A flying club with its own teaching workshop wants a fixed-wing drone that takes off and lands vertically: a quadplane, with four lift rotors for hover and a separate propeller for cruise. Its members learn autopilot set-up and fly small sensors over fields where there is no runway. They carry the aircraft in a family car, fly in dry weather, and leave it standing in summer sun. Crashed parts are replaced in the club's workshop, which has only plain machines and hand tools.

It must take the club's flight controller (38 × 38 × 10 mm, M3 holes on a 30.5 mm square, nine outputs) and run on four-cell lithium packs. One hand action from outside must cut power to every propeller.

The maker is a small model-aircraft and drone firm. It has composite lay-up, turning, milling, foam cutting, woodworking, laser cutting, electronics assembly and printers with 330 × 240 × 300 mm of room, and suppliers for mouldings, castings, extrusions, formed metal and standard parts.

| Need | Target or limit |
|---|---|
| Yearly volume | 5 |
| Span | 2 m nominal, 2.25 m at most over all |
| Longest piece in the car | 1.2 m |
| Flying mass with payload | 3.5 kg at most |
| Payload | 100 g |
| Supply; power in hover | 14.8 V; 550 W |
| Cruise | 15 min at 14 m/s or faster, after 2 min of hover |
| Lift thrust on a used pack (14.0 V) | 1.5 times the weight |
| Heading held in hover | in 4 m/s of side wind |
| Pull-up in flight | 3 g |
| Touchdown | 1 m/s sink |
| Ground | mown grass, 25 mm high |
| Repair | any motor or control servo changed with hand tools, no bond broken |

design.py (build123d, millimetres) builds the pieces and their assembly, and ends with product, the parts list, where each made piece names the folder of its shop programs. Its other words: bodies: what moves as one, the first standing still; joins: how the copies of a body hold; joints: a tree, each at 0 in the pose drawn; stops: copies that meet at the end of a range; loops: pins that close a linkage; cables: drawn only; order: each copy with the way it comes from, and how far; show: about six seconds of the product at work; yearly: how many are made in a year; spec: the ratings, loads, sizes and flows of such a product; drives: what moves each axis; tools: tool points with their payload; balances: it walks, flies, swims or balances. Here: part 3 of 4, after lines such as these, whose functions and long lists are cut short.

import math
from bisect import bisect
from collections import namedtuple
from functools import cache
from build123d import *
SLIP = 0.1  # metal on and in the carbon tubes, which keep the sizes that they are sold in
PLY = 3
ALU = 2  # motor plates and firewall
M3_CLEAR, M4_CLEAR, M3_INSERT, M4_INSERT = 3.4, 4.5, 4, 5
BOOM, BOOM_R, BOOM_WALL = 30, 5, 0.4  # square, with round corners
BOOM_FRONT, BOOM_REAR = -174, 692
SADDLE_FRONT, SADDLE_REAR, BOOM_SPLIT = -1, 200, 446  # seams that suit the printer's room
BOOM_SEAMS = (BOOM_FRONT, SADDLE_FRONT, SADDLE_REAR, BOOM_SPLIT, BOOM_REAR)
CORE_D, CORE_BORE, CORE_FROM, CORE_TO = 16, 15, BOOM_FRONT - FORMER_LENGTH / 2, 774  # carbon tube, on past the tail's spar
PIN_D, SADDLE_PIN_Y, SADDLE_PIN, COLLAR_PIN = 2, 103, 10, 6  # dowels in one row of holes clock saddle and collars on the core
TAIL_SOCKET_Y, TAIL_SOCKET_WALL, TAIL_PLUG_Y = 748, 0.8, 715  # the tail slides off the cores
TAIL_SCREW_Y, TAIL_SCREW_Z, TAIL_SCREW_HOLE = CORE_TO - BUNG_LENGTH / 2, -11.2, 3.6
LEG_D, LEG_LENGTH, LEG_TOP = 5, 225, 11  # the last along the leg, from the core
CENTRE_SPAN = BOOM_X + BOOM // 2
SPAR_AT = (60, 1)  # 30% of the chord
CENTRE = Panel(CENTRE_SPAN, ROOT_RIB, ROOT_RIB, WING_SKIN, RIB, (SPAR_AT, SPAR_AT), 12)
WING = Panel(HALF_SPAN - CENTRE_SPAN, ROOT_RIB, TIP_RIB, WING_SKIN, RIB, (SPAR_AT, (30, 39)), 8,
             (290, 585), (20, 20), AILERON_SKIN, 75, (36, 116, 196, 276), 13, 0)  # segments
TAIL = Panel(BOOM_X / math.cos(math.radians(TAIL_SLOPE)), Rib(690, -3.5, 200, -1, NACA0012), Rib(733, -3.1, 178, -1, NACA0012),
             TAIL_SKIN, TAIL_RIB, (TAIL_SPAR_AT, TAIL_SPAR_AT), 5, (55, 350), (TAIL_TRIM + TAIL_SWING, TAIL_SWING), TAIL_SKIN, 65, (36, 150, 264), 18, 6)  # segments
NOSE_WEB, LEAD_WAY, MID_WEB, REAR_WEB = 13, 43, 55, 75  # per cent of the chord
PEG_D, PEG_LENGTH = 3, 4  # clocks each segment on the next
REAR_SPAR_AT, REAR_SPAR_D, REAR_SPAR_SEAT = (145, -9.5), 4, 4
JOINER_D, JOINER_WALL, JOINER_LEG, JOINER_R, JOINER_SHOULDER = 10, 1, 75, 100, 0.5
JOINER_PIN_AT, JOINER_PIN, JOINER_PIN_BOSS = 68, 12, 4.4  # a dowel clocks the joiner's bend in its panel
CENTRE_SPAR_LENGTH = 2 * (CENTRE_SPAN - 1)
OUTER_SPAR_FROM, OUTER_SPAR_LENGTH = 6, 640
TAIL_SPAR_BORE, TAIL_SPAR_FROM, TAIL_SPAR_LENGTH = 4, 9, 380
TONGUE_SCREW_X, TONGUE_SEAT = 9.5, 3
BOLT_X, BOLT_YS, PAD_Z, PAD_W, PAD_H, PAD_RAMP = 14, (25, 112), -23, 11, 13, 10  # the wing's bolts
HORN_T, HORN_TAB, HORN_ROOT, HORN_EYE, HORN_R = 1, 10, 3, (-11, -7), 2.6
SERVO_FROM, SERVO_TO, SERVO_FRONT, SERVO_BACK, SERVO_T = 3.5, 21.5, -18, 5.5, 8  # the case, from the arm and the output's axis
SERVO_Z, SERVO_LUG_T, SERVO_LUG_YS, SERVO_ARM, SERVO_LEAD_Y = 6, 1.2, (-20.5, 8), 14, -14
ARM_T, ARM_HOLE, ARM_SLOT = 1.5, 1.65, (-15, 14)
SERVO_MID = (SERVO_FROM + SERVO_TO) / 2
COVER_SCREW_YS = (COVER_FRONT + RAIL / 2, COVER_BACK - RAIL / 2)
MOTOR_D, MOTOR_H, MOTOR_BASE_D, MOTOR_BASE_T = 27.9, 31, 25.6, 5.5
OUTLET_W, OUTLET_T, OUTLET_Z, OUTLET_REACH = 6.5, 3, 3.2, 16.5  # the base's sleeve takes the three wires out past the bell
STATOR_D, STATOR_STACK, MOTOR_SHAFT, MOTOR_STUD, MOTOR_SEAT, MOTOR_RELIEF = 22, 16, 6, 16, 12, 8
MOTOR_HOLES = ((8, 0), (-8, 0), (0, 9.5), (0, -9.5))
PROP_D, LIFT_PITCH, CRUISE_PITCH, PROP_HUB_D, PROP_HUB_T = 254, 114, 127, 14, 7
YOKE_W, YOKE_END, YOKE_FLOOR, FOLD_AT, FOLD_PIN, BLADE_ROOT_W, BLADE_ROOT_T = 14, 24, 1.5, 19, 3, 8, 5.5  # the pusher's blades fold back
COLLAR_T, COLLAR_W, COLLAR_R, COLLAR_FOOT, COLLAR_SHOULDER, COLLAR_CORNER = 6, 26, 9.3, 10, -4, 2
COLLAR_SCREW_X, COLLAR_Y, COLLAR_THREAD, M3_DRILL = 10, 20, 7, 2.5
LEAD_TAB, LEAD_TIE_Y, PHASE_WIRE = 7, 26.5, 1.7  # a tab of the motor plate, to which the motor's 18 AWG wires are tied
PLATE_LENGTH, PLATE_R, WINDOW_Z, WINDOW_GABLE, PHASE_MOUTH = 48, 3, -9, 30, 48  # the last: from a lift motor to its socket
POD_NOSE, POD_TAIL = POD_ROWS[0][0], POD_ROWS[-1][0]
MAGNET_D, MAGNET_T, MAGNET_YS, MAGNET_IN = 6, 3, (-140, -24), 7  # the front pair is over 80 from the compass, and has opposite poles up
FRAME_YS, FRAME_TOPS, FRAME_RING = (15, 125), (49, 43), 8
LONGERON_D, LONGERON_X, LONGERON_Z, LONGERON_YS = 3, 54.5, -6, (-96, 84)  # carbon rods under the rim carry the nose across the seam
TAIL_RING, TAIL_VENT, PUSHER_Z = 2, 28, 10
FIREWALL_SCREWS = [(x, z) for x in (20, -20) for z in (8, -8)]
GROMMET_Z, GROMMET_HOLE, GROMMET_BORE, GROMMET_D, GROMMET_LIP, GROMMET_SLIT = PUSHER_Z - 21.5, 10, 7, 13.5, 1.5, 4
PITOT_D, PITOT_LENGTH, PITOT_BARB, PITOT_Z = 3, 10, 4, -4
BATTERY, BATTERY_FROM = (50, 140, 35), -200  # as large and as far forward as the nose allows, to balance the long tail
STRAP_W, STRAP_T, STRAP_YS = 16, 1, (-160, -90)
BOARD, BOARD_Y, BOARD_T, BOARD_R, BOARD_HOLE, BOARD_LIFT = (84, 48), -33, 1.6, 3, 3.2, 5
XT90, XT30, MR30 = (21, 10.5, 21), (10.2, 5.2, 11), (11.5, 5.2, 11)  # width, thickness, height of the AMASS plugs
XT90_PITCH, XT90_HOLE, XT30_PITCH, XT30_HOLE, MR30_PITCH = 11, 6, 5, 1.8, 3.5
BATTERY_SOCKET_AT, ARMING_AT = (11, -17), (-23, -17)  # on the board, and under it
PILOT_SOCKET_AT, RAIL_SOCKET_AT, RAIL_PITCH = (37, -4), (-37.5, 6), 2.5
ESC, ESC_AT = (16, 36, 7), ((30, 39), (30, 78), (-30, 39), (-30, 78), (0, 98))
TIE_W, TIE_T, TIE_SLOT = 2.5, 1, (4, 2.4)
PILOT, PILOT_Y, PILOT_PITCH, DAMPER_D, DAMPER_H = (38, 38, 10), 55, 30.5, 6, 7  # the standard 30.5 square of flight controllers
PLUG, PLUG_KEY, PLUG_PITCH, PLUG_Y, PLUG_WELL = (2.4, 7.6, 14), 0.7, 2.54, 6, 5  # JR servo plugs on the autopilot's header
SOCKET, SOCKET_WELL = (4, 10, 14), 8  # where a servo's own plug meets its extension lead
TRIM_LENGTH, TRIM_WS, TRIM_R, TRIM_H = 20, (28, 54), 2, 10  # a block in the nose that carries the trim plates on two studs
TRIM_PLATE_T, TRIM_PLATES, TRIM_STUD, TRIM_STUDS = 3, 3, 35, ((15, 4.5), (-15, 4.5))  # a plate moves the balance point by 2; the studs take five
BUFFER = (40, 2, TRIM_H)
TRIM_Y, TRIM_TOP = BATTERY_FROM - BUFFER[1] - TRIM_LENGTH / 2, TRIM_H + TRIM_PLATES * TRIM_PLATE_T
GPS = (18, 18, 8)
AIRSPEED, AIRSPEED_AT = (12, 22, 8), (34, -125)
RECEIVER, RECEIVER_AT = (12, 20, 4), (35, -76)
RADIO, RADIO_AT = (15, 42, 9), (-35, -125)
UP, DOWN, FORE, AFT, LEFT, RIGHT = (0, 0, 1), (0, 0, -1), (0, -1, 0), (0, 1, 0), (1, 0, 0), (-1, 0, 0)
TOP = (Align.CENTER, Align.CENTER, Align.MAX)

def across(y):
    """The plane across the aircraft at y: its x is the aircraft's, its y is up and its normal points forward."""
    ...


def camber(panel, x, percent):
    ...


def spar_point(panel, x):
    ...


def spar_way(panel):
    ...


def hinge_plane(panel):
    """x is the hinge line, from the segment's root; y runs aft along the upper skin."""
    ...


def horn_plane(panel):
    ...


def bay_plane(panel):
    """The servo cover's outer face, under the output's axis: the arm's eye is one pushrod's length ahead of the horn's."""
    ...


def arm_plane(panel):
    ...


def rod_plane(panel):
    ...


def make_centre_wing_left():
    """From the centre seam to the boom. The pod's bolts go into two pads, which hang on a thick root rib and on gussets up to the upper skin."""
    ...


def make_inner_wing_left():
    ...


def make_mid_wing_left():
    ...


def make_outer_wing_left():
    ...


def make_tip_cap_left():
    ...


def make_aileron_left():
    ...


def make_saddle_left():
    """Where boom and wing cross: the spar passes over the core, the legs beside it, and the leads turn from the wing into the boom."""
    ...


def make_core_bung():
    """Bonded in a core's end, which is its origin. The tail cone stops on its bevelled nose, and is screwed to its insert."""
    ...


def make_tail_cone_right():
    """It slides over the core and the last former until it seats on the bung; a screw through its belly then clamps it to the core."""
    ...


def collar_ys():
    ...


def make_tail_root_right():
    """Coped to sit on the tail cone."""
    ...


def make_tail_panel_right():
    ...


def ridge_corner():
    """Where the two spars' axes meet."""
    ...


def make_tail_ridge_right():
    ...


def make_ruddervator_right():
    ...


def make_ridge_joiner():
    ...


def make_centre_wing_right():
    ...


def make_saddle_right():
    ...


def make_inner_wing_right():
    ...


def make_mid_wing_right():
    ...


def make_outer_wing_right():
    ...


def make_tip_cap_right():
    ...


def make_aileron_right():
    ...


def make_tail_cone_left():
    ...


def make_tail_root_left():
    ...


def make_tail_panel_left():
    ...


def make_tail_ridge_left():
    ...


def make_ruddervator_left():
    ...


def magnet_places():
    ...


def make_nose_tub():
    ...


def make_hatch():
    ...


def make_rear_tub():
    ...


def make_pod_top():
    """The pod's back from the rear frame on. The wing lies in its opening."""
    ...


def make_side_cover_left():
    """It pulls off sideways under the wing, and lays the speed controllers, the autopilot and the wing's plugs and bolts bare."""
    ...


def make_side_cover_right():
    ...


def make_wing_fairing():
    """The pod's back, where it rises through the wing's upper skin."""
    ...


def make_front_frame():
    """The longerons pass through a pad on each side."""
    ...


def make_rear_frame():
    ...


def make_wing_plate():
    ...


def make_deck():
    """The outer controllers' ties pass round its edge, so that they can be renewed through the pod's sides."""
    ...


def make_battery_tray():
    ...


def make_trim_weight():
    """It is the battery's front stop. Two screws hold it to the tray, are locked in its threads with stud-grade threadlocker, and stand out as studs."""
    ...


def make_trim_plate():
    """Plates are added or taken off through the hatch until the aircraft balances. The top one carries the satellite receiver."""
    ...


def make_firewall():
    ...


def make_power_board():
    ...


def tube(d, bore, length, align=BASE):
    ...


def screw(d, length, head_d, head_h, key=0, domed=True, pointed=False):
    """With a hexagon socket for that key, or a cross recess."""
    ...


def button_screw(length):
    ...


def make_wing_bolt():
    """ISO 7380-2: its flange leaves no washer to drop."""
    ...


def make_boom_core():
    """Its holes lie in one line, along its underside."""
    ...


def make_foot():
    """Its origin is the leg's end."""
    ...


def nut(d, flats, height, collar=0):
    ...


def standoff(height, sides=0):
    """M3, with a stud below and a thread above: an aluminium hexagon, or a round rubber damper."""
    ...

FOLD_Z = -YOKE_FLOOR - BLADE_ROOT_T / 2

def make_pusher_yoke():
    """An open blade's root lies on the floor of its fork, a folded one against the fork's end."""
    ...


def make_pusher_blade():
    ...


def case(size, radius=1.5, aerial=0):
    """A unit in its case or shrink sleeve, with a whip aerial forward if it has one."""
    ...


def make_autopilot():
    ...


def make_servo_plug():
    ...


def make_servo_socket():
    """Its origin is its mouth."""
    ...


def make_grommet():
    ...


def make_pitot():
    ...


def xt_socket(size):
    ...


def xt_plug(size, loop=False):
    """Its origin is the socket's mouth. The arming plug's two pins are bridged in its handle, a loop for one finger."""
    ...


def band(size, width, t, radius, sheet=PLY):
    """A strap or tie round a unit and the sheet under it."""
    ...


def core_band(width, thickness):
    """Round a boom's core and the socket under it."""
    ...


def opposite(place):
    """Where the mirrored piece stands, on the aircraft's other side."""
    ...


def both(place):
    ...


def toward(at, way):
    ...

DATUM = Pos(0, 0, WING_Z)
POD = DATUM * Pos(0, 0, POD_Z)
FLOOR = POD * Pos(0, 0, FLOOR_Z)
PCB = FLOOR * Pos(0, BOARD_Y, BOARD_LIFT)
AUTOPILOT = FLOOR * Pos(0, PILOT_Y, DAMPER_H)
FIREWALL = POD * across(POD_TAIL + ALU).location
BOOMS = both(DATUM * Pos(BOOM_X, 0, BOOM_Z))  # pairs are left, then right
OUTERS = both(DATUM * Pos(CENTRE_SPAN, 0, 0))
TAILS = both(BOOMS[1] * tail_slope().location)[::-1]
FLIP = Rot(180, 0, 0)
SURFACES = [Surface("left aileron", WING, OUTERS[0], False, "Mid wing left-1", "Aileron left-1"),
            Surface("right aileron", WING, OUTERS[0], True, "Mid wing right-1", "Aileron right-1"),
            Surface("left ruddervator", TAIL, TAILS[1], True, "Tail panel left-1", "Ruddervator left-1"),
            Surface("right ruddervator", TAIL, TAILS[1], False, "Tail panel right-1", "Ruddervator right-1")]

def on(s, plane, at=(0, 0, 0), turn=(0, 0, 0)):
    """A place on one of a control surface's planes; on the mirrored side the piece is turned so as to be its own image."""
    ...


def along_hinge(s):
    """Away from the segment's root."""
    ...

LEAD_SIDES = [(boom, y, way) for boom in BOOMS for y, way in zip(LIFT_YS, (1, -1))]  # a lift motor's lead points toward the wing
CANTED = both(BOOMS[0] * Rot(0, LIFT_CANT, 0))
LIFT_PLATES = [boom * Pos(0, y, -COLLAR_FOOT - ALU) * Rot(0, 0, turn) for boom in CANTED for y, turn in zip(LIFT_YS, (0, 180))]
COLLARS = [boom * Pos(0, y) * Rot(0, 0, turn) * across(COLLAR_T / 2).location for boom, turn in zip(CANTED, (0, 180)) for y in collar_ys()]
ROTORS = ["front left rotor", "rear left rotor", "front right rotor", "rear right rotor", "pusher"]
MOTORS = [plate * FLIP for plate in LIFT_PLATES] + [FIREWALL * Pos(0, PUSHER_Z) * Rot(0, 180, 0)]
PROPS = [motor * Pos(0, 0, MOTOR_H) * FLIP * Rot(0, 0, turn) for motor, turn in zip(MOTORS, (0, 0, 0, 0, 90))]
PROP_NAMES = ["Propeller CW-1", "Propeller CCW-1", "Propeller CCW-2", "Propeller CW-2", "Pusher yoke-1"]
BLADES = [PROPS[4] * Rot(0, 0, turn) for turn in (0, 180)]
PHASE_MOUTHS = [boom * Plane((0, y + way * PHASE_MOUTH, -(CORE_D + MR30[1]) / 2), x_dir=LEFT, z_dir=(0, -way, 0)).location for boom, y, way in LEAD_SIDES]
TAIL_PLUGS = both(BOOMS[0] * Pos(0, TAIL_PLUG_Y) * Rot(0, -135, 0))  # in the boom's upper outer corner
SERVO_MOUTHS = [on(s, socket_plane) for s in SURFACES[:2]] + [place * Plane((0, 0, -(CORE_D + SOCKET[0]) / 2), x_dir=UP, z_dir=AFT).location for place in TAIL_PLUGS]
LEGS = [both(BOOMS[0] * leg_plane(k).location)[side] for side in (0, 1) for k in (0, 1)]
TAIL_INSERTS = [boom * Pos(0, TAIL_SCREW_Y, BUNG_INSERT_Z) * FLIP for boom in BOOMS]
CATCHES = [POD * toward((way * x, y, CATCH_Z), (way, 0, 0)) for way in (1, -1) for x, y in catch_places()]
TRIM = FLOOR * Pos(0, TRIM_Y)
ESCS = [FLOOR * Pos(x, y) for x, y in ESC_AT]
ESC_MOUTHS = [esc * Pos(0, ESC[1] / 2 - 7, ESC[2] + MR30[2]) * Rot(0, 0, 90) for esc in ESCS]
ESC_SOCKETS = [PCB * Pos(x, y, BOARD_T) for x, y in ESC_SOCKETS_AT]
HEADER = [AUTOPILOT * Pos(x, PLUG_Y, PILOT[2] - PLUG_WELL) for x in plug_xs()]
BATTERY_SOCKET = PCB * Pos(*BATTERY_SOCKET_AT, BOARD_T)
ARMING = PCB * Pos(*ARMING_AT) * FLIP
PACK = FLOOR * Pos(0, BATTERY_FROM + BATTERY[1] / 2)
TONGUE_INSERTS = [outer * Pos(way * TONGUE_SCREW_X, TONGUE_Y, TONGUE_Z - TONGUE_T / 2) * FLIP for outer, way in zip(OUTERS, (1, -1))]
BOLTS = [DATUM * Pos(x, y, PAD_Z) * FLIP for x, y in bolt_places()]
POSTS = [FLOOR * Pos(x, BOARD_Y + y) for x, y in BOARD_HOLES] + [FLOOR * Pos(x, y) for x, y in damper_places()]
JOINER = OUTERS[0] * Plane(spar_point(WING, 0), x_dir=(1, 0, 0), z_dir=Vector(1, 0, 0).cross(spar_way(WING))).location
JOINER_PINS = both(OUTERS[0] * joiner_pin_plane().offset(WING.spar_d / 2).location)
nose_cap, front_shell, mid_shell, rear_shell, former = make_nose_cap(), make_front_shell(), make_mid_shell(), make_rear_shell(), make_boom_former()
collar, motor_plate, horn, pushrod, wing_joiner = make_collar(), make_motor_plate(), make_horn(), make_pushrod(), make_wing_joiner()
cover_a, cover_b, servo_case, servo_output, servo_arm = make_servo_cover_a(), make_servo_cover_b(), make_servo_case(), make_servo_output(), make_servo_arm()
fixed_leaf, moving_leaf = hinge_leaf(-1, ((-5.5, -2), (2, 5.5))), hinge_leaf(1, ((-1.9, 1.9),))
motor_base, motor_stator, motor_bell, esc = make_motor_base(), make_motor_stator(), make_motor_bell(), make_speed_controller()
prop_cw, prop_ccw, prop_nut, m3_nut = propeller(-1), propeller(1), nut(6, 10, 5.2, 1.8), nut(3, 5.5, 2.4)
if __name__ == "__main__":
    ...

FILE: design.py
    core, outer_spar = make_boom_core(), tube(WING.spar_d, 6, OUTER_SPAR_LENGTH)
    tail_spar, dowel, magnet = tube(TAIL.spar_d, TAIL_SPAR_BORE, TAIL_SPAR_LENGTH), tube(PEG_D, 0, 2 * PEG_LENGTH), tube(MAGNET_D, 0, MAGNET_T)
    m3x5, m3x6, m3x8, wing_bolt = button_screw(5), button_screw(6), button_screw(8), make_wing_bolt()
    tapping, arm_screw = screw(2.2, 6.5, 4.2, 1.8, pointed=True), screw(2, 4, 4, 1.6)
    trim_plate, trim_screw, trim_nut = make_trim_plate(), button_screw(TRIM_STUD), nut(3, 5.5, 2.4, 1.6)
    bung, joiner_pin = make_core_bung(), tube(PIN_D, 0, JOINER_PIN)
    m3_insert, m4_insert = tube(M3_INSERT, 3, 4, TOP), tube(M4_INSERT, 4, 6, TOP)
    post, damper, tie, strap = standoff(BOARD_LIFT, 6), standoff(DAMPER_H), band(ESC, TIE_W, TIE_T, 0.5), band(BATTERY, STRAP_W, STRAP_T, 2)
    xt30_socket, xt30_plug, xt90_socket, servo_plug = xt_socket(XT30), xt_plug(XT30), xt_socket(XT90), make_servo_plug()
    mr30_socket, mr30_plug, servo_socket = xt_socket(MR30), xt_plug(MR30), make_servo_socket()
    core_tie, socket_tie, lead_tie = core_band(*MR30[:2]), core_band(SOCKET[1], SOCKET[0]), band((LEAD_TAB, 0, PHASE_WIRE), TIE_W, TIE_T, 0.1, ALU)
    leg, foot, pusher_blade = tube(LEG_D, 0, LEG_LENGTH, TOP), make_foot(), make_pusher_blade()
    collar_pin, saddle_pin, longeron = tube(PIN_D, 0, COLLAR_PIN), tube(PIN_D, 0, SADDLE_PIN), tube(LONGERON_D, 0, LONGERON_YS[1] - LONGERON_YS[0])

    assembly = Compound(children=[
        DATUM * make_centre_wing_left(),  # Centre wing left-1
        DATUM * make_centre_wing_right(),  # Centre wing right-1
        BOOMS[0] * make_saddle_left(),  # Saddle left-1
        BOOMS[1] * make_saddle_right(),  # Saddle right-1
        OUTERS[0] * make_inner_wing_left(),  # Inner wing left-1
        OUTERS[1] * make_inner_wing_right(),  # Inner wing right-1
        OUTERS[0] * make_mid_wing_left(),  # Mid wing left-1
        OUTERS[1] * make_mid_wing_right(),  # Mid wing right-1
        OUTERS[0] * make_outer_wing_left(),  # Outer wing left-1
        OUTERS[1] * make_outer_wing_right(),  # Outer wing right-1
        OUTERS[0] * make_tip_cap_left(),  # Tip cap left-1
        OUTERS[1] * make_tip_cap_right(),  # Tip cap right-1
        OUTERS[0] * make_aileron_left(),  # Aileron left-1
        OUTERS[1] * make_aileron_right(),  # Aileron right-1
        DATUM * toward((-CENTRE_SPAR_LENGTH / 2, *SPAR_AT), (1, 0, 0)) * tube(CENTRE.spar_d, JOINER_D, CENTRE_SPAR_LENGTH),  # Centre spar-1
        DATUM * toward((BOOM - CENTRE_SPAN - REAR_SPAR_SEAT, *REAR_SPAR_AT), (1, 0, 0)) * tube(REAR_SPAR_D, 3, 2 * (CENTRE_SPAN - BOOM + REAR_SPAR_SEAT)),  # Rear spar-1
        *[place * wing_joiner for place in (JOINER, opposite(JOINER) * Rot(0, 180, 0))],  # Wing joiner
        *[place * joiner_pin for place in JOINER_PINS],  # Joiner pin
        *[place * outer_spar for place in both(OUTERS[0] * toward(spar_point(WING, OUTER_SPAR_FROM), spar_way(WING)))],  # Outer spar
        *[place * Pos(0, 0, TONGUE_SEAT) * m3x8 for place in TONGUE_INSERTS],  # Panel screw
        *[place * m3_insert for place in TONGUE_INSERTS + [FIREWALL * Pos(x, z, ALU) * FLIP for x, z in FIREWALL_SCREWS] + TAIL_INSERTS],  # Insert M3
        *[place * m4_insert for place in BOLTS],  # Insert M4
        *[place * Pos(0, 0, PLY) * wing_bolt for place in BOLTS],  # Wing bolt

        *[boom * core for boom in BOOMS],  # Boom core
        *[boom * Pos(0, CORE_TO) * bung for boom in BOOMS],  # Core bung
        *[boom * Pos(0, SADDLE_PIN_Y, -BOOM / 2) * saddle_pin for boom in BOOMS],  # Saddle pin
        *[boom * Pos(0, BOOM_FRONT, 0) * nose_cap for boom in BOOMS],  # Nose cap
        *[boom * front_shell for boom in BOOMS],  # Front shell
        *[boom * mid_shell for boom in BOOMS],  # Mid shell
        *[boom * rear_shell for boom in BOOMS],  # Rear shell
        *[boom * Pos(0, y, 0) * former for boom in BOOMS for y in BOOM_SEAMS],  # Boom former

        *[place * collar for place in COLLARS],  # Collar
        *[boom * Pos(0, y, SLIP - COLLAR_FOOT) * collar_pin for boom in BOOMS for y in collar_ys()],  # Collar pin
        *[place * motor_plate for place in LIFT_PLATES],  # Motor plate
        *[place * Pos(x * COLLAR_SCREW_X, y * COLLAR_Y) * FLIP * m3x8 for place in LIFT_PLATES for x in (1, -1) for y in (1, -1)],  # Collar screw
        *[place * motor_base for place in MOTORS],  # Motor base
        *[place * motor_stator for place in MOTORS],  # Motor stator
        *[place * motor_bell for place in MOTORS],  # Motor bell
        *[place * Pos(x, y, -ALU) * FLIP * m3x6 for place in MOTORS for x, y in MOTOR_HOLES],  # Motor screw
        *[PROPS[k] * prop_cw for k in (0, 3)],  # Propeller CW
        *[PROPS[k] * prop_ccw for k in (1, 2)],  # Propeller CCW
        PROPS[4] * make_pusher_yoke(),  # Pusher yoke-1
        *[place * pusher_blade for place in BLADES],  # Pusher blade
        *[place * Pos(0, 0, MOTOR_H + PROP_HUB_T) * prop_nut for place in MOTORS],  # Propeller nut
        *[place * Pos(0, 0, -MR30[2]) * mr30_socket for place in PHASE_MOUTHS],  # Motor socket
        *[boom * Pos(0, y + way * (PHASE_MOUTH + MR30[2] / 2)) * core_tie for boom, y, way in LEAD_SIDES],  # Core tie
        *[place * Pos(0, LEAD_TIE_Y) * FLIP * lead_tie for place in LIFT_PLATES],  # Lead tie
        *[place * Pos(0, 0, LEG_TOP) * leg for place in LEGS],  # Leg
        *[place * Pos(0, 0, LEG_TOP - LEG_LENGTH) * foot for place in LEGS],  # Foot

        BOOMS[0] * make_tail_cone_left(),  # Tail cone left-1
        BOOMS[1] * make_tail_cone_right(),  # Tail cone right-1
        TAILS[0] * make_tail_root_left(),  # Tail root left-1
        TAILS[1] * make_tail_root_right(),  # Tail root right-1
        TAILS[0] * make_tail_panel_left(),  # Tail panel left-1
        TAILS[1] * make_tail_panel_right(),  # Tail panel right-1
        TAILS[0] * make_tail_ridge_left(),  # Tail ridge left-1
        TAILS[1] * make_tail_ridge_right(),  # Tail ridge right-1
        TAILS[0] * make_ruddervator_left(),  # Ruddervator left-1
        TAILS[1] * make_ruddervator_right(),  # Ruddervator right-1
        *[place * tail_spar for place in both(TAILS[1] * toward(spar_point(TAIL, TAIL_SPAR_FROM), (1, 0, 0)))[::-1]],  # Tail spar
        *[place * dowel for place in both(TAILS[1] * toward(camber(TAIL, TAIL.flap[0], MID_WEB) - Vector(PEG_LENGTH, 0, 0), (1, 0, 0)))[::-1]],  # Tail dowel
        TAILS[1] * Pos(ridge_corner()) * make_ridge_joiner(),  # Ridge joiner-1
        *[boom * Pos(0, TAIL_SCREW_Y, TAIL_SCREW_Z) * FLIP * m3x8 for boom in BOOMS],  # Tail screw

        *[on(s, hinge_plane, (x, 0, 0)) * fixed_leaf for s in SURFACES for x in s.panel.hinges],  # Fixed leaf
        *[on(s, hinge_plane, (x, 0, 0)) * moving_leaf for s in SURFACES for x in s.panel.hinges],  # Moving leaf
        *[on(s, horn_plane) * Plane.YZ.offset(-HORN_T / 2).location * horn for s in SURFACES],  # Horn
        *[on(s, rod_plane, turn=(0, 180, 0)) * pushrod for s in SURFACES],  # Pushrod
        *[on(s, bay_plane) * cover_a for s in SURFACES if not s.mirrored],  # Servo cover A
        *[on(s, bay_plane) * cover_b for s in SURFACES if s.mirrored],  # Servo cover B
        *[on(s, bay_plane, (0, 0, SERVO_Z), (0, 180, 0)) * servo_case for s in SURFACES],  # Servo case
        *[on(s, arm_plane, turn=(0, 180, 0)) * servo_output for s in SURFACES],  # Servo output
        *[on(s, arm_plane, turn=(0, 0, 180)) * servo_arm for s in SURFACES],  # Servo arm
        *[on(s, bay_plane, (-ARM_T / 2, 0, SERVO_Z), (0, 0, 180)) * Rot(0, -90, 0) * arm_screw for s in SURFACES],  # Arm screw
        *[on(s, bay_plane, (SERVO_MID, y, SERVO_Z + SERVO_LUG_T / 2)) * tapping for s in SURFACES for y in SERVO_LUG_YS],  # Servo screw
        *[on(s, bay_plane, (SERVO_MID, y, 0)) * FLIP * tapping for s in SURFACES for y in COVER_SCREW_YS],  # Cover screw
        *[place * servo_socket for place in SERVO_MOUTHS],  # Servo socket
        *[place * Pos(0, -SOCKET[2] / 2) * socket_tie for place in TAIL_PLUGS],  # Socket tie

        POD * make_nose_tub(),  # Nose tub-1
        POD * make_rear_tub(),  # Rear tub-1
        POD * make_hatch(),  # Hatch-1
        POD * make_pod_top(),  # Pod top-1
        POD * make_side_cover_left(),  # Side cover left-1
        POD * make_side_cover_right(),  # Side cover right-1
        *[POD * toward((x, LONGERON_YS[0], LONGERON_Z), AFT) * longeron for x in (LONGERON_X, -LONGERON_X)],  # Longeron
        POD * make_wing_fairing(),  # Wing fairing-1
        *[POD * Pos(x, y, z) * magnet for z in (-MAGNET_T, 0) for x, y in magnet_places()],  # Magnet
        *[place * Pos(0, 0, z) * magnet for z in (-MAGNET_T, 0) for place in CATCHES],  # Magnet
        POD * across(FRAME_YS[0] + PLY).location * make_front_frame(),  # Front frame-1
        POD * across(FRAME_YS[1] + PLY).location * make_rear_frame(),  # Rear frame-1
        DATUM * Pos(0, 0, PAD_Z - PLY) * make_wing_plate(),  # Wing plate-1
        FLOOR * Pos(0, 0, -PLY) * make_deck(),  # Deck-1
        FLOOR * Pos(0, 0, -PLY) * make_battery_tray(),  # Battery tray-1
        FIREWALL * make_firewall(),  # Firewall-1
        *[FIREWALL * Pos(x, z) * FLIP * m3x6 for x, z in FIREWALL_SCREWS],  # Firewall screw
        FIREWALL * Pos(0, GROMMET_Z) * make_grommet(),  # Grommet-1
        TRIM * make_trim_weight(),  # Trim weight-1
        *[TRIM * Pos(x, y, -PLY) * FLIP * trim_screw for x, y in TRIM_STUDS],  # Trim screw
        *[TRIM * Pos(0, 0, TRIM_H + k * TRIM_PLATE_T) * trim_plate for k in range(TRIM_PLATES)],  # Trim plate
        *[TRIM * Pos(x, y, TRIM_TOP) * trim_nut for x, y in TRIM_STUDS],  # Trim nut
        TRIM * Pos(0, (TRIM_LENGTH + BUFFER[1]) / 2) * case(BUFFER, 1),  # Battery buffer-1

        PACK * case(BATTERY, 3),  # Battery-1
        *[FLOOR * Pos(0, y) * strap for y in STRAP_YS],  # Battery strap
        PCB * make_power_board(),  # Power board-1
        *[place * post for place in POSTS[:4]],  # Board post
        *[place * damper for place in POSTS[4:]],  # Damper
        *[place * Pos(0, 0, -PLY) * FLIP * m3_nut for place in POSTS],  # Post nut
        *[place * Pos(0, 0, BOARD_LIFT + BOARD_T if k < 4 else DAMPER_H + 2) * m3x5 for k, place in enumerate(POSTS)],  # Board screw
        *[place * xt90_socket for place in (BATTERY_SOCKET, ARMING)],  # XT90 socket
        BATTERY_SOCKET * Pos(0, 0, XT90[2]) * xt_plug(XT90),  # Battery plug-1
        ARMING * Pos(0, 0, XT90[2]) * xt_plug(XT90, loop=True),  # Arming plug-1
        *[place * xt30_socket for place in ESC_SOCKETS],  # XT30 socket
        *[place * Pos(0, 0, XT30[2]) * xt30_plug for place in ESC_SOCKETS],  # XT30 plug
        *[place * esc for place in ESCS],  # Speed controller
        *[place * mr30_plug for place in ESC_MOUTHS + PHASE_MOUTHS],  # Motor plug
        *[place * tie for place in ESCS],  # Cable tie
        AUTOPILOT * make_autopilot(),  # Autopilot-1
        *[place * servo_plug for place in HEADER + [mouth * Pos(0, 0, -SOCKET_WELL) for mouth in SERVO_MOUTHS]],  # Servo plug
        TRIM * Pos(0, 0, TRIM_TOP) * case(GPS, 1),  # Satellite receiver-1
        FLOOR * Pos(*AIRSPEED_AT) * case(AIRSPEED, 1),  # Airspeed sensor-1
        FLOOR * Pos(*RECEIVER_AT) * case(RECEIVER, 1, 20),  # Control receiver-1
        FLOOR * Pos(*RADIO_AT) * case(RADIO, 1, 30),  # Telemetry radio-1
        POD * toward((0, POD_NOSE, PITOT_Z), (0, 1, 0)) * make_pitot(),  # Pitot-1
    ])


# ======== Wiring

PHASES, POWER, MAIN, RAIL_WIRE = 3.6, 2.2, 4.5, 1.5  # diameters: 3 x 18 AWG in PTFE, 18, 10, 22 AWG
SERVO_WIRE, PILOT_LEAD, SIGNAL = 1.1, 2.4, 1.5  # 26, 6 x 28, 4 x 30 AWG


def stop(place, at, way):
    """A point of a cable and its direction there, given in a place's coordinates."""
    point = (place * Pos(*at)).position
    return point, ((place * Pos(*at) * Pos(*way)).position - point).normalized()


def cable(d, colour, stops, side=1):
    image = lambda v: [round(side * v.X, 3), round(v.Y, 3), round(v.Z, 3)]
    return {"d": d, "finish": f"{colour} rubber", "through": [["frame", image(point), image(way)] for point, way in stops]}


def strands(colours, stops, side=1):
    """A lead of loose wires that lie together."""
    beside, before, routes = Vector(AFT), Vector(UP), [[] for _ in colours]
    for point, way in stops:
        beside, before = beside - (before + way) * (beside.dot(way) / (1 + before.dot(way))), way  # carried round the bend without twist
        for k, route in enumerate(routes):
            route.append((point + beside.rotate(Axis((0, 0, 0), way), 360 * k / len(colours)) * 0.58 * SERVO_WIRE, way))
    return [cable(SERVO_WIRE, colour, route, side) for colour, route in zip(colours, routes)]


def arch(a, b, top):
    """Up from one terminal, over at a height above the pod's side line, and down to another."""
    a, b, z = a[0], b[0], POD.position.Z + top
    level = Vector(b.X - a.X, b.Y - a.Y)
    r, way = min(level.length / 2, z - max(a.Z, b.Z)), level.normalized()
    stops = [(a, Vector(UP)), (Vector(a.X, a.Y, z - r), Vector(UP)), (Vector(a.X, a.Y, z) + way * r, way),
             (Vector(b.X, b.Y, z) - way * r, way), (Vector(b.X, b.Y, z - r), Vector(DOWN)), (b, Vector(DOWN))]
    return [here for here, before in zip(stops, [None] + stops) if not before or (here[0] - before[0]).length > 0.5]


def plug_top(k):
    return stop(HEADER[k], (0, 0, PLUG[2]), UP)


def phase_lead(k):
    """From a left speed controller through the centre wing, the saddle and the boom to the socket beside its motor."""
    boom = BOOMS[0]
    wing = ([stop(DATUM, (17, 82, -19), UP), stop(DATUM, (28.5, 82, -7.5), LEFT), stop(boom, (-22.5, 83, 8), LEFT), stop(boom, (-11.3, 72, 5.5), (0, -1, -0.4)),
             stop(boom, (-11, 30, -7.5), FORE), stop(boom, (-10, -20, -7.5), FORE)],
            [stop(DATUM, (17, 89, -19), UP), stop(DATUM, (28.5, 89, -7.5), LEFT), stop(boom, (-22.5, 87, 6), LEFT), stop(boom, (-11.3, 98, 4), (0, 1, -0.3)),
             stop(boom, (-10.5, 132, -7.5), AFT), stop(boom, (-10, 212, -7.5), AFT)])[k]
    return [stop(ESC_MOUTHS[k], (0, 0, MR30[2] / 2), UP), *wing, stop(PHASE_MOUTHS[k], (0, 0, -MR30[2]), UP)]


def motor_wires(k):
    """A motor's own three wires, from its sleeve to its plug. A lift motor's are cut to length and tied to the plate;
    the pusher's turn away from the bell into the grommet."""
    motor, routes = MOTORS[k], []
    for pole in (-1, 0, 1):
        x, radius, grommet = pole * PHASE_WIRE, 3 * PHASE_WIRE + 0.4, GROMMET_Z - PUSHER_Z
        route = [stop(motor, (x, -OUTLET_REACH, OUTLET_Z), FORE)]
        if k < 4:
            route += [stop(motor, (x, -LEAD_TIE_Y - along, PHASE_WIRE / 2), FORE) for along in (-TIE_W / 2, 1.5 * TIE_W)]
            route.append(stop(PHASE_MOUTHS[k], (pole * LEAD_SIDES[k][2] * MR30_PITCH, 0, MR30[2] / 2), DOWN))
        else:
            plug = stop(ESC_MOUTHS[k], (pole * MR30_PITCH, 0, MR30[2] / 2), DOWN)
            route += [stop(motor, (x, -OUTLET_REACH - radius, OUTLET_Z - radius), DOWN), stop(motor, (x, grommet, -20), DOWN),
                      stop(POD, (-x, plug[0].Y + 11, 17), FORE), plug]
        routes.append(route)
    return [cable(PHASE_WIRE, "black", route) for route in routes]


def servo_lead(k):
    """A left servo's own lead, from its plug. The aileron's passes the mid wing's rib, the ruddervator's the cone's funnel and the tail root."""
    s = SURFACES[k]
    way, boom, tail, hole = -1 if s.mirrored else 1, BOOMS[0], TAILS[0], camber(TAIL, 0, LEAD_WAY + 3)
    rib = camber(s.panel, s.panel.flap[0], LEAD_WAY)
    between = [stop(OUTERS[0], rib, LEFT)] if s.panel is WING else [
        stop(boom, (9, TAIL_SOCKET_Y - 10, 9.4), AFT), stop(boom, (7.5, 768, 10), AFT), stop(boom, (-1, hole.Y - 1, 11.6), (-1, 0.2, 0)),
        stop(tail, (-20, hole.Y, hole.Z + 1.5), RIGHT), stop(tail, (-rib.X, rib.Y, rib.Z), RIGHT)]
    return [stop(SERVO_MOUTHS[k], (0, 0, PLUG[2] - SOCKET_WELL), UP), *between, stop(on(s, bay_plane), (way * SERVO_FROM, SERVO_LEAD_Y, SERVO_Z + 2), (way, 0, 0))]


def aileron_lead():
    return [plug_top(4), stop(DATUM, (10, 82, -16), UP), stop(DATUM, (24, 82, -2), LEFT), stop(BOOMS[0], (-22, 82, 14), LEFT),
            stop(SERVO_MOUTHS[0], (0, 0, -SOCKET[2]), UP)]


def ruddervator_lead():
    """Laid along the core before the shells go on, to the socket behind the last former."""
    boom = BOOMS[0]
    return [plug_top(3), stop(DATUM, (8, 86, -15), UP), stop(DATUM, (22, 87, -1), LEFT), stop(boom, (-22, 92, 14), LEFT), stop(boom, (-10, 104, 13), AFT),
            stop(boom, (-8.5, 130, 9), AFT), stop(boom, (-8.5, BOOM_SPLIT + 20, 9), AFT), stop(boom, (0, 570, 11), (0.1, 1, 0)),
            stop(boom, (7.5, BOOM_REAR - 20, 7.5), AFT), stop(SERVO_MOUTHS[2], (0, 0, -SOCKET[2]), UP)]


def to_autopilot(x):
    """Between the wing's front bolts to a socket in the autopilot's front."""
    return [stop(POD, (x * 0.8, 22, -2), (0, 1, -0.4)), stop(AUTOPILOT, (x, -PILOT[1] / 2, PILOT[2] / 2), AFT)]


def over_board(x):
    """From beside the battery, over the power board to the autopilot."""
    way = math.copysign(1, x)
    return [stop(POD, (way * 30 + x, -30, 16), AFT), stop(POD, (way * 14 + x / 2, -1, 10), (-way, 1, -0.4)), *to_autopilot(x)]


def wiring():
    """Leads are drawn the shortest way; those that are plugged in the pod, at the outer panels and at the tail have 50 more as slack"""
    leads = [cable(PHASES, "black", phase_lead(k), side) for side in (1, -1) for k in (0, 1)] + [wire for k in range(5) for wire in motor_wires(k)]
    leads += [wire for side in (1, -1) for route in (aileron_lead(), servo_lead(0), ruddervator_lead(), servo_lead(2))
              for wire in strands(("brown", "red", "orange"), route, side)]
    for pole, colour in ((-1, "red"), (1, "black")):
        pack = stop(PACK, (BATTERY_SOCKET_AT[0] + pole * XT90_PITCH / 2, BATTERY[1] / 2 - 20, BATTERY[2]), UP)
        leads.append(cable(MAIN, colour, arch(pack, stop(BATTERY_SOCKET, (pole * XT90_PITCH / 2, 0, 1.5 * XT90[2]), UP), 36)))
        for socket, esc, top in zip(ESC_SOCKETS, ESCS, (14, 19, 14, 19, 24)):
            leads.append(cable(POWER, colour, arch(stop(socket, (pole * XT30_PITCH / 2, 0, 1.5 * XT30[2]), UP), stop(esc, (pole * XT30_PITCH / 2, 3 - ESC[1] / 2, ESC[2]), UP), top)))
    for k, esc in zip((1, 2, 6, 7, 10), ESCS):
        leads.append(cable(SIGNAL, "white", arch(plug_top(k), stop(esc, (0, -6, ESC[2]), UP), 17)))
    for k, pin, top in ((0, -1.5, 29), (5, 0.5, 26)):
        for pole, colour in enumerate(("red", "black")):
            socket = stop(PCB, (RAIL_SOCKET_AT[0], RAIL_SOCKET_AT[1] + (pin + pole) * RAIL_PITCH, BOARD_T), UP)
            leads.append(cable(RAIL_WIRE, colour, arch(socket, stop(HEADER[k], (0, pole * PLUG_PITCH, PLUG[2]), UP), top + 1.5 * pole)))
    leads.append(cable(PILOT_LEAD, "red", [stop(PCB, (*PILOT_SOCKET_AT, BOARD_T), UP), stop(PCB, (PILOT_SOCKET_AT[0], PILOT_SOCKET_AT[1] + 10, 24), AFT),
                                           stop(POD, (20, 0, 8), (-1, 1, -0.2)), *to_autopilot(2)]))
    for x, start in ((5, [stop(FLOOR, (AIRSPEED_AT[0] - 4, AIRSPEED_AT[1] + AIRSPEED[1] / 2, 6), AFT), stop(POD, (31, -70, 4), (0, 1, 0.3))]),
                     (8, [stop(FLOOR, (*RECEIVER_AT, RECEIVER[2]), UP), stop(POD, (36, -62, 6), (0, 1, 0.5))]),
                     (-4, [stop(FLOOR, (RADIO_AT[0], RADIO_AT[1] + RADIO[1] / 2, 5), AFT), stop(POD, (-35, -70, 2), (0, 1, 0.4))])):
        leads.append(cable(SIGNAL, "grey", start + over_board(x)))
    satellite = [stop(TRIM, (-GPS[0] / 2, -3, TRIM_TOP + 2), RIGHT), stop(POD, (-27.5, -196, 3), AFT), stop(POD, (-28, -165, 2), AFT), stop(POD, (-30, -70, 4), AFT)]
    leads += strands(("red", "black", "grey"), satellite + over_board(-8))  # 5 V, ground, and its four data wires as one
    hose = [stop(POD, (0, POD_NOSE + PITOT_LENGTH + PITOT_BARB, PITOT_Z), AFT), stop(POD, (9, -225, PITOT_Z), LEFT), stop(POD, (11, -225, PITOT_Z), LEFT),
            stop(POD, (18.5, -221, PITOT_Z), (0.65, 1, 0)), stop(POD, (27.5, -207, PITOT_Z), (0.6, 1, 0)),
            stop(POD, (32, -175, -9), AFT), stop(FLOOR, (AIRSPEED_AT[0], AIRSPEED_AT[1] - AIRSPEED[1] / 2, 4), AFT)]
    return leads + [cable(PITOT_D, "white", hose)]


# ======== What joins what, and in which order

def copies(name, *numbers):
    return [f"{name}-{n}" for n in numbers]


def batch(name, k, each):
    """The k-th set of so many copies."""
    return copies(name, *range(k * each + 1, (k + 1) * each + 1))


def put(names, way=None, travel=30, **words):
    step = {"put": [names] if isinstance(names, str) else names, **words}
    return {**step, "from": list(way), "travel": travel} if way is not None else step


def group(name, *steps):
    return {"group": name, "steps": list(steps)}


def glued(*chain):
    return [[a, b, "glue"] for a, b in zip(chain, chain[1:])]


def glued_to(host, *guests):
    return [[guest, host, "glue"] for guest in guests]


def leaves(name, k):
    """The leaves of the k-th control surface's hinges."""
    first = sum(len(s.panel.hinges) for s in SURFACES[:k]) + 1
    return copies(name, *range(first, first + len(SURFACES[k].panel.hinges)))


def socket_steps(k):
    way = Plane(SERVO_MOUTHS[k]).z_dir
    return put(f"Servo socket-{k + 1}", way, 20), put(f"Servo plug-{len(HEADER) + k + 1}", way, 12)


COVERS = ["Servo cover A-1", "Servo cover B-1", "Servo cover B-2", "Servo cover A-2"]


def surface_steps(k):
    """Hangs a control surface on its segment, and sets the servo in with its linkage hooked up."""
    s, n = SURFACES[k], k + 1
    aft, inward, inboard = Plane(on(s, hinge_plane)).y_dir, Plane(on(s, bay_plane)).z_dir, -along_hinge(s)
    hinges = [put(list(pair), -aft, 15) for pair in zip(leaves("Fixed leaf", k), leaves("Moving leaf", k))]
    return [group(f"{s.name} hinged", put(s.moving), *hinges),
            group(f"{s.name} linkage", put(f"Pushrod-{n}"), put(f"Servo arm-{n}", along=f"Pushrod-{n}"), put(f"Horn-{n}", along=f"Pushrod-{n}")),
            group(f"{s.name} servo", put(COVERS[k]), put([f"Servo case-{n}", f"Servo output-{n}"], inward, 15), put(batch("Servo screw", k, 2), inward, 15),
                  put(f"@{s.name} linkage", inboard, 12), put(f"Arm screw-{n}", inboard, 10)),
            group(f"{s.name} segment", put(s.fixed), put(f"@{s.name} hinged", aft, 15), put(f"@{s.name} servo", -Plane(on(s, horn_plane)).z_dir, 20),
                  put(batch("Cover screw", k, 2), -inward, 12))]


def motor_steps(k):
    way, tied = Plane(MOTORS[k]).z_dir, [put(f"Lead tie-{k + 1}", in_place="tied")] * (k < 4)
    return group(f"{ROTORS[k]} drive", put(f"Motor plate-{k + 1}" if k < 4 else "Firewall-1"),
                 put([f"Motor {part}-{k + 1}" for part in ("base", "stator", "bell")], way, 10), put(batch("Motor screw", k, 4), -way, 10), *tied)


def mount_steps(k, way, travel):
    """A lift motor's collars and socket go onto the core; the collar nearer the saddle goes first."""
    near, far = batch("Collar", k, 2)[::way[1]]
    return [put(near, way, travel), put(far, way, travel - 2 * COLLAR_Y), put(batch("Collar pin", k, 2), DOWN, 10),
            put(f"Motor socket-{k + 1}", DOWN, 10), put(f"Core tie-{k + 1}", in_place="tied")]


def plugged(k):
    """A lift motor's plug goes in through its window, just before the motor's plate."""
    return put(f"Motor plug-{len(ESCS) + k + 1}", path=[list(Plane(PHASE_MOUTHS[k]).z_dir * 6), [0, 0, -15]])


def side_steps(k, side):
    """One boom, one outer wing panel and one half of the tail's parts."""
    n, formers = k + 1, batch("Boom former", k, 5)
    out = Vector((1 - 2 * k) * spar_way(WING).X, spar_way(WING).Y, spar_way(WING).Z)
    below = -Plane(CANTED[k]).z_dir
    return [motor_steps(2 * k), motor_steps(2 * k + 1),
            group(f"{side} saddle", put(f"Saddle {side}-1"), put(f"Insert M3-{n}", DOWN, 10), *socket_steps(k)),
            group(f"{side} bung", put(f"Core bung-{n}"), put(f"Insert M3-{n + 6}", DOWN, 10)),
            group(f"{side} boom", put(f"Boom core-{n}"), put(f"@{side} bung", AFT, 15), put(f"@{side} saddle", FORE, 400), put(f"Saddle pin-{n}", DOWN, 15),
                  put(formers[1], FORE, 200), *mount_steps(2 * k, FORE, 80), put(f"Front shell-{n}", FORE, 200), put(formers[0], FORE, 20), put(f"Nose cap-{n}", FORE, 20),
                  put(formers[2], AFT, 620), *mount_steps(2 * k + 1, AFT, 490), put(f"Mid shell-{n}", AFT, 620),
                  put(formers[3], AFT, 380), put(f"Rear shell-{n}", AFT, 380), put(formers[4], AFT, 130),
                  put(f"Servo socket-{n + 2}", AFT, 110), put(f"Socket tie-{n}", in_place="tied"), plugged(2 * k), plugged(2 * k + 1),
                  put(f"@{ROTORS[2 * k]} drive", below, 15), put(f"@{ROTORS[2 * k + 1]} drive", below, 15), put(batch("Collar screw", k, 8), below, 25)),
            *surface_steps(k), *surface_steps(2 + k),
            group(f"{side} panel", put(f"Wing joiner-{n}"), put(f"Outer spar-{n}", out, 80), put(f"Inner wing {side}-1", out, 670),
                  put(f"Joiner pin-{n}", Plane(JOINER_PINS[k]).z_dir, 15), put(f"@{side} aileron segment", out, 380), put(f"Outer wing {side}-1", out, 80), put(f"Tip cap {side}-1", out, 10))]


def tail_steps(k, side):
    down = Plane(TAILS[k]).x_dir * (1 - 2 * k)
    return [put(f"Tail spar-{k + 1}", down, 50), put(f"Tail ridge {side}-1", down, 440), put(f"@{side} ruddervator segment", down, 380),
            put(f"Tail dowel-{k + 1}", down, 10), put(f"Tail root {side}-1", down, 80), put(f"Tail cone {side}-1", down, 50)]


def leg_steps(k):
    """A leg is roughened, wetted with epoxy and pushed up into its socket until it stops."""
    down = -Plane(LEGS[k]).z_dir
    return put(f"Leg-{k + 1}", down, 40), put(f"Foot-{k + 1}", down, 15)


def rotor_steps(k):
    """The propellers go on last, each along its motor's shaft."""
    way = Plane(MOTORS[k]).z_dir
    return put([PROP_NAMES[k], *batch("Pusher blade", 0, 2) * (k == 4)], way, 20), put(f"Propeller nut-{k + 1}", way, 12)


def wing_plugs(k):
    """The wing's leads hang through the wing plate's window, and are plugged in through the pod's open side."""
    out = [(1 - 2 * k) * 70, 0, 0]
    return [*[put(plug, path=[[0, 0, 15], out]) for plug in copies("Servo plug", 5 * k + 4, 5 * k + 5)], put(batch("Motor plug", k, 2), path=[[0, 0, 18], out])]


POD_STEPS = [
    group("deck", put("Deck-1"), put(batch("Damper", 0, 4), UP, 10), put(batch("Post nut", 1, 4), DOWN, 10), put("Autopilot-1", UP, 10),
          put(batch("Board screw", 1, 4), UP, 15), put(batch("Speed controller", 0, 5), UP, 10), put("Front frame-1", FORE, 20), put("Rear frame-1", AFT, 40),
          put(batch("Cable tie", 0, 5), in_place="tied"), *[put(plug, UP, 10) for plug in copies("Servo plug", 11, 1, 2, 3, 6, 7, 8)], put("Wing plate-1", FORE, 140)),
    group("board", put("Power board-1"), put(["XT90 socket-1", *batch("XT30 socket", 0, 5)], UP, 10), put("XT90 socket-2", DOWN, 10)),
    group("tray", put("Battery tray-1"), put(batch("Board post", 0, 4), UP, 10), put(batch("Post nut", 0, 4), DOWN, 10), put("Trim weight-1", UP, 10),
          put(batch("Trim screw", 0, 2), DOWN, 40), put("Battery buffer-1", AFT, 10), put(["Airspeed sensor-1", "Control receiver-1", "Telemetry radio-1"], UP, 10)),
    group("nose", put("Nose tub-1"), put(batch("Magnet", 0, 4), UP, 10), put("@tray", AFT, 230), put("Pitot-1", FORE, 25), put("@board", UP, 40),
          put(batch("Board screw", 0, 4), UP, 20), *[put(plate, UP, 25) for plate in batch("Trim plate", 0, TRIM_PLATES)], put(batch("Trim nut", 0, 2), UP, 15),
          put("Satellite receiver-1", UP, 15)),
    group("hatch", put("Hatch-1"), put(batch("Magnet", 1, 4), DOWN, 10)),
    group("left cover", put("Side cover left-1"), put(batch("Magnet", 6, 2), RIGHT, 10)),
    group("right cover", put("Side cover right-1"), put(batch("Magnet", 7, 2), LEFT, 10)),
    motor_steps(4),
    group("firewall", put("@pusher drive"), put("Grommet-1", FORE, 8)),
    group("pod", put("Rear tub-1"), put(batch("Magnet", 4, 2), LEFT, 10), put(batch("Magnet", 5, 2), RIGHT, 10), put("@deck", UP, 60), put("Pod top-1", UP, 60),
          put(copies("Insert M3", 3, 4, 5, 6), AFT, 10), put(batch("Longeron", 0, 2), FORE, 100), put("@nose", FORE, 100), put(batch("XT30 plug", 0, 5), UP, 10),
          put("@firewall", AFT, 10), put(batch("Firewall screw", 0, 4), AFT, 12), put("Motor plug-5", path=[[0, 0, 18], [70, 0, 0]]))]

# The battery straps are threaded through the tray before it goes into the nose, and only closed where they stand here
# An outer panel's glue cures with its dowel in and its waxed joiner plugged into the centre spar; a bung's with the waxed tail screw in.
# A boom's leads are fed through the centre wing's straight cells as the boom is offered up. The tail's plugs hang out of the cones'
# mouths, and are pushed into the booms' sockets before the tail slides the last 40 home.
ORDER = [
    *side_steps(0, "left"), *side_steps(1, "right"), group("tail", put("Ridge joiner-1"), *tail_steps(0, "left"), *tail_steps(1, "right")), *POD_STEPS,
    put("Centre spar-1"), put("Centre wing left-1", LEFT, 320), put("Centre wing right-1", RIGHT, 320), put("Rear spar-1", LEFT, 560),
    put(batch("Insert M4", 0, 4), DOWN, 10), put("Wing fairing-1", UP, 15), put("@left boom", LEFT, 40), put("@right boom", RIGHT, 40),
    *[step for k in range(4) for step in leg_steps(k)],
    put(copies("Servo plug", len(HEADER) + 3, len(HEADER) + 4), AFT, 12), put("@tail", AFT, 120), put(batch("Tail screw", 0, 2), DOWN, 10),
    put("@left panel", LEFT, 90), put("@right panel", RIGHT, 90), put(batch("Panel screw", 0, 2), DOWN, 20),
    put("@pod", DOWN, 40), put(batch("Wing bolt", 0, 4), DOWN, 100), *wing_plugs(0), *wing_plugs(1), put("@left cover", LEFT, 65), put("@right cover", RIGHT, 65),
    put("Battery-1", UP, 60), put(batch("Battery strap", 0, 2), in_place="threaded"), put("Battery plug-1", UP, 15), put("@hatch", UP, 40),
    *[step for k in range(len(MOTORS)) for step in rotor_steps(k)], put("Arming plug-1", DOWN, 25)]

def side_joins(k, side):
    n, formers = k + 1, batch("Boom former", k, 5)
    shells = [f"Nose cap-{n}", f"Front shell-{n}", f"Saddle {side}-1", f"Mid shell-{n}", f"Rear shell-{n}"]
    wing = [f"{piece} {side}-1" for piece in ("Inner wing", "Mid wing", "Outer wing", "Tip cap")]
    tail = [f"Tail {piece} {side}-1" for piece in ("cone", "root", "panel", "ridge")]
    return [*glued_to("Centre spar-1", f"Centre wing {side}-1", shells[2]), *glued_to("Rear spar-1", f"Centre wing {side}-1", shells[2]),
            *glued("Wing fairing-1", f"Centre wing {side}-1", shells[2]), *glued(*[piece for pair in zip(shells, formers) for piece in pair]),
            *glued_to(f"Boom core-{n}", *formers, shells[2], f"Core bung-{n}"), *glued(shells[2], f"Saddle pin-{n}", f"Boom core-{n}"),
            *[join for collar, pin in zip(batch("Collar", k, 4), batch("Collar pin", k, 4)) for join in glued(f"Boom core-{n}", collar, pin, f"Boom core-{n}")],
            [f"Insert M3-{n}", shells[2], "press"], [f"Insert M3-{n + 6}", f"Core bung-{n}", "press"], *glued_to(shells[2], f"Servo socket-{n}", *batch("Leg", k, 2)),
            *[[f"Socket tie-{n}", held, "tie"] for held in (f"Servo socket-{n + 2}", f"Boom core-{n}")],
            *glued_to(f"Longeron-{n}", "Nose tub-1", "Rear tub-1", "Front frame-1"), *glued_to(f"Side cover {side}-1", *batch("Magnet", k + 6, 2)),
            *glued(f"Wing joiner-{n}", *wing), *glued_to(f"Outer spar-{n}", f"Wing joiner-{n}", *wing[:3]), *glued(wing[0], f"Joiner pin-{n}", f"Wing joiner-{n}"),
            *glued(*tail), *glued_to(f"Tail spar-{n}", "Ridge joiner-1", *tail), *glued_to(f"Tail dowel-{n}", *tail[1:3]),
            *[[insert, f"Centre wing {side}-1", "press"] for insert in copies("Insert M4", n, n + 2)]]


# Each machine screw that goes into metal gets threadlocker
JOINS = [
    *side_joins(0, "left"), *side_joins(1, "right"), *glued("Centre wing left-1", "Centre wing right-1"), *glued("Tail ridge left-1", "Tail ridge right-1"),
    *[join for k, s in enumerate(SURFACES) for join in glued_to(s.fixed, *leaves("Fixed leaf", k)) + glued_to(s.moving, f"Horn-{k + 1}", *leaves("Moving leaf", k))],
    *glued_to("Rear tub-1", "Nose tub-1", "Pod top-1", "Front frame-1", "Rear frame-1"), *glued_to("Rear tub-1", *batch("Magnet", 2, 4)),
    *glued("Pod top-1", "Rear frame-1"),
    *glued("Front frame-1", "Deck-1", "Rear frame-1", "Wing plate-1", "Front frame-1"), *glued_to("Nose tub-1", "Battery tray-1", "Pitot-1", *batch("Magnet", 0, 4)),
    *glued_to("Hatch-1", *batch("Magnet", 1, 4)), *[[f"Magnet-{n}", f"Magnet-{n + 4}", "magnet"] for n in (1, 2, 3, 4, 9, 10, 11, 12)],
    *[[f"Insert M3-{n + 3}", "Pod top-1" if z > 0 else "Rear tub-1", "press"] for n, (_, z) in enumerate(FIREWALL_SCREWS)],
    *glued_to("Battery tray-1", "Airspeed sensor-1", "Control receiver-1", "Telemetry radio-1"),
    *glued("Battery buffer-1", "Trim weight-1"), *glued("Satellite receiver-1", f"Trim plate-{TRIM_PLATES}"),
    *[[strap, held, "tie"] for strap in batch("Battery strap", 0, 2) for held in ("Battery-1", "Battery tray-1")],
    *[[socket, "Power board-1", "solder"] for socket in [*batch("XT90 socket", 0, 2), *batch("XT30 socket", 0, 5)]],
    ["Battery plug-1", "XT90 socket-1", "press"], ["Arming plug-1", "XT90 socket-2", "press"],
    *[join for n in range(1, 6) for join in ([f"XT30 plug-{n}", f"XT30 socket-{n}", "press"], [f"Motor plug-{n}", f"Speed controller-{n}", "press"],
                                             [f"Cable tie-{n}", f"Speed controller-{n}", "tie"], [f"Cable tie-{n}", "Deck-1", "tie"])],
    *[join for n in range(1, 5) for join in ([f"Motor plug-{len(ESCS) + n}", f"Motor socket-{n}", "press"], [f"Servo plug-{len(HEADER) + n}", f"Servo socket-{n}", "press"],
                                             [f"Core tie-{n}", f"Motor socket-{n}", "tie"], [f"Core tie-{n}", f"Boom core-{(n + 1) // 2}", "tie"],
                                             [f"Lead tie-{n}", f"Motor plate-{n}", "tie"], [f"Foot-{n}", f"Leg-{n}", "glue"])],
    *[[plug, "Autopilot-1", "press"] for plug in batch("Servo plug", 0, len(HEADER))]]


def hinge(name, on_body, place, axis, **words):
    return {"name": name, "type": "hinge", "on": on_body, "moves": name, "at": list(place.position), "axis": list(axis), **words}


def linkage(s):
    """The surface on its hinge line, the servo's arm, and the pushrod between them. The autopilot trims the neutral and limits the swing;
    the servo's own end stops, 60 degrees each way, are left out"""
    axis = Plane(on(s, hinge_plane)).x_dir
    return [hinge(s.name, "frame", on(s, hinge_plane, (s.panel.hinges[1], 0, 0)), axis, range=[-s.panel.swing[0], s.panel.swing[1]]),
            hinge(f"{s.name} servo", "frame", on(s, bay_plane, (SERVO_FROM, 0, SERVO_Z)), axis),
            hinge(f"{s.name} rod", f"{s.name} servo", on(s, rod_plane), axis)]


def fold(k):
    """Spinning throws a pusher blade open, and in a glide the wind folds it back. Open, it clears the ground at every angle."""
    return hinge(f"pusher blade {k + 1}", "pusher", BLADES[k] * Pos(0, FOLD_AT, FOLD_Z), -Plane(BLADES[k]).x_dir, range=[0, 90], holds_by="load")


def ruddervators(pitch, yaw=0):
    return {"left ruddervator": pitch + yaw, "right ruddervator": pitch - yaw}


def made(name, material, finish, **words):
    return {name: {"folder": name.lower().replace(" ", "_"), "material": material, "finish": finish, **words}}


def bought(name, material, finish, grams, **words):
    return {"bought": name, "material": material, "finish": finish, "grams": grams, **words}


def thread(male, d, pitch, start, end):
    return {"male": male, "d": d, "pitch": pitch, "from": list(start), "to": list(end)}


def carbon(d, bore, length, kind="pultruded", more=""):
    section = f"tube {d} x {bore}" if bore else f"rod {d}"
    return bought(f"{kind} carbon fibre {section}, cut to {length:g}{more}", "carbon fibre", "black plastic", round(math.pi / 4 * (d ** 2 - bore ** 2) * length * 0.00155, 1))


def post_threads(height):
    return [thread(True, 3, 0.5, (0, 0, 0), (0, 0, -6)), thread(False, 3, 0.5, (0, 0, height), (0, 0, height - 4.2))]


GREY = "#9a9fb5 plastic"
HANDED = ("Centre wing", "Saddle", "Inner wing", "Mid wing", "Outer wing", "Tip cap", "Aileron", "Tail cone", "Tail root", "Tail panel", "Tail ridge", "Ruddervator",
          "Side cover")
PRINTED = [f"{name} {side}" for name in HANDED for side in ("left", "right")] + [
    "Nose cap", "Front shell", "Mid shell", "Rear shell", "Boom former", "Core bung", "Servo cover A", "Servo cover B", "Nose tub", "Rear tub", "Hatch", "Pod top", "Wing fairing"]
MOTOR = "brushless outrunner motor 2216, 1100 KV, 14.8 V 26 A, 14 N thrust, shaft 6"
SERVO = "thin wing servo 8 mm, digital, metal gears, 5 V 1 A, 0.35 N m, 0.11 s for 60 degrees"
FOLDING = "folding pusher propeller 10 x 5 inch with yoke, bore 6"
PIN_HINGE = "nylon pin hinge 11 x 24 for model aircraft"

product = {
    "name": "VTOL quadplane drone, 2 m, twin boom with inverted V-tail",
    "yearly": 5,
    "pieces": {
        **{key: value for name in PRINTED for key, value in made(name, "ASA", GREY).items()},
        **{key: value for name in ("Front frame", "Rear frame", "Wing plate", "Deck", "Battery tray") for key, value in made(name, "plywood", "plywood").items()},
        **made("Collar", "aluminium 6061-T6", "anodised aluminium",
               threads=[thread(False, 3, 0.5, (x, -COLLAR_FOOT, COLLAR_T / 2), (x, COLLAR_SHOULDER, COLLAR_T / 2)) for x in (COLLAR_SCREW_X, -COLLAR_SCREW_X)]),
        **made("Motor plate", "aluminium 6061-T6", "aluminium"),
        **made("Firewall", "aluminium 6061-T6", "aluminium"),
        **made("Horn", "aluminium 6061-T6", "aluminium"),
        **made("Wing joiner", "aluminium 6061-T6", "anodised aluminium"),
        **made("Trim weight", "brass C260", "brass", threads=[thread(False, 3, 0.5, (x, y, 0), (x, y, TRIM_H)) for x, y in TRIM_STUDS]),
        **made("Trim plate", "brass C260", "brass"),
        **made("Ridge joiner", "aluminium 5052-H32", "aluminium"),
        **made("Pushrod", "stainless spring steel 301", "stainless steel"),
        **made("Power board", "FR4", "green"),
        "Centre spar": carbon(CENTRE.spar_d, JOINER_D, CENTRE_SPAR_LENGTH, "roll-wrapped"),
        "Rear spar": carbon(REAR_SPAR_D, 3, 2 * (CENTRE_SPAN - BOOM + REAR_SPAR_SEAT)),
        "Outer spar": carbon(WING.spar_d, 6, OUTER_SPAR_LENGTH),
        "Tail spar": carbon(TAIL.spar_d, TAIL_SPAR_BORE, TAIL_SPAR_LENGTH),
        "Boom core": carbon(CORE_D, CORE_BORE, CORE_TO - CORE_FROM, "roll-wrapped", " and jig-drilled by its supplier"),
        "Longeron": carbon(LONGERON_D, 0, LONGERON_YS[1] - LONGERON_YS[0]),
        "Leg": carbon(LEG_D, 0, LEG_LENGTH),
        "Foot": bought("domed rubber end cap for a 5 mm rod, 9 x 14.5", "rubber EPDM", "black rubber", 0.7),
        "Motor base": bought(MOTOR, "aluminium 7075", "grey anodised", 8, threads=[thread(False, 3, 0.5, (x, y, 0), (x, y, MOTOR_BASE_T)) for x, y in MOTOR_HOLES]),
        "Motor stator": bought(MOTOR, "copper on silicon steel", "copper", 29),
        "Motor bell": bought(MOTOR, "aluminium and steel", "grey anodised", 27, threads=[thread(True, 6, 1, (0, 0, MOTOR_H), (0, 0, MOTOR_H + MOTOR_STUD))]),
        "Propeller CW": bought("propeller 10 x 4.5 inch, clockwise", "glass-filled nylon", GREY, 12),
        "Propeller CCW": bought("propeller 10 x 4.5 inch, anticlockwise", "glass-filled nylon", GREY, 12),
        "Pusher yoke": bought(FOLDING, "aluminium", "grey anodised", 10),
        "Pusher blade": bought(FOLDING, "glass-filled nylon", GREY, 4),
        "Servo case": bought(SERVO, "aluminium", "aluminium", 8),
        "Servo output": bought(SERVO, "steel", "steel", 0.6, threads=[thread(False, 2, 0.4, (0.25, 0, 0), (4.25, 0, 0))]),
        "Servo arm": bought("servo arm 14 mm, 20 teeth, eye drilled 1.65", "glass-filled nylon", "black plastic", 0.3),
        "Fixed leaf": bought(PIN_HINGE, "nylon", GREY, 0.2),
        "Moving leaf": bought(PIN_HINGE, "nylon", GREY, 0.15),
        "Battery": bought("lithium polymer battery pack 4S 14.8 V 5500 mAh 30 C (165 A), with balance lead", "lithium polymer", "blue plastic", 550),
        "Battery buffer": bought("self-adhesive foam pad 40 x 10 x 2", "foam", "black rubber", 0.1),
        "Battery strap": bought("non-slip hook-and-loop strap 16 x 250", "nylon webbing", "black fabric", 3, flexible=True),
        **{f"{name} tie": bought("cable tie 2.5 x 100", "nylon", "black plastic", 0.3, flexible=True) for name in ("Cable", "Core", "Lead", "Socket")},
        "Grommet": bought("slit rubber grommet for a 10 mm hole, 10 x 7, 2 mm panel", "rubber", "black rubber", 0.45, flexible=True),
        # A controller's socket is on short leads
        "Speed controller": bought("brushless speed controller 40 A, 4S, with brake and MR30 socket", "circuit board in shrink sleeve", "black plastic", 16),
        "Autopilot": bought("flight controller 5 V 2 W with gyros, barometer, buzzer, 9 outputs and a twin-fed 6 A servo rail, holes 30.5", "circuit board in plastic case", "black plastic", 24),
        "Satellite receiver": bought("GNSS receiver with compass 5 V 0.2 W, 18 x 18", "circuit board with ceramic aerial", "beige plastic", 8),
        "Airspeed sensor": bought("differential pressure sensor 5 V 0.02 W, I2C", "circuit board in plastic case", "black plastic", 4),
        "Control receiver": bought("control receiver 2.4 GHz 5 V 0.3 W", "circuit board in shrink sleeve", "black plastic", 3),
        "Telemetry radio": bought("telemetry radio 868 MHz 5 V 0.5 W", "circuit board in shrink sleeve", "black plastic", 12),
        "Pitot": bought("pitot tube 3 x 10 with hose nipple 2", "brass", "brass", 0.6),  # the sensor's static port is open to the pod
        "XT90 socket": bought("XT90 board connector, upright, 90 A, 120 A for a minute", "nylon and brass", "yellow plastic", 7),
        "Battery plug": bought("XT90 plug, 90 A, 120 A for a minute", "nylon and brass", "yellow plastic", 7),
        "Arming plug": bought("XT90 arming loop plug, 90 A, 120 A for a minute", "nylon and brass", "red plastic", 11),
        "XT30 socket": bought("XT30 board connector, 30 A", "nylon and brass", "yellow plastic", 1),
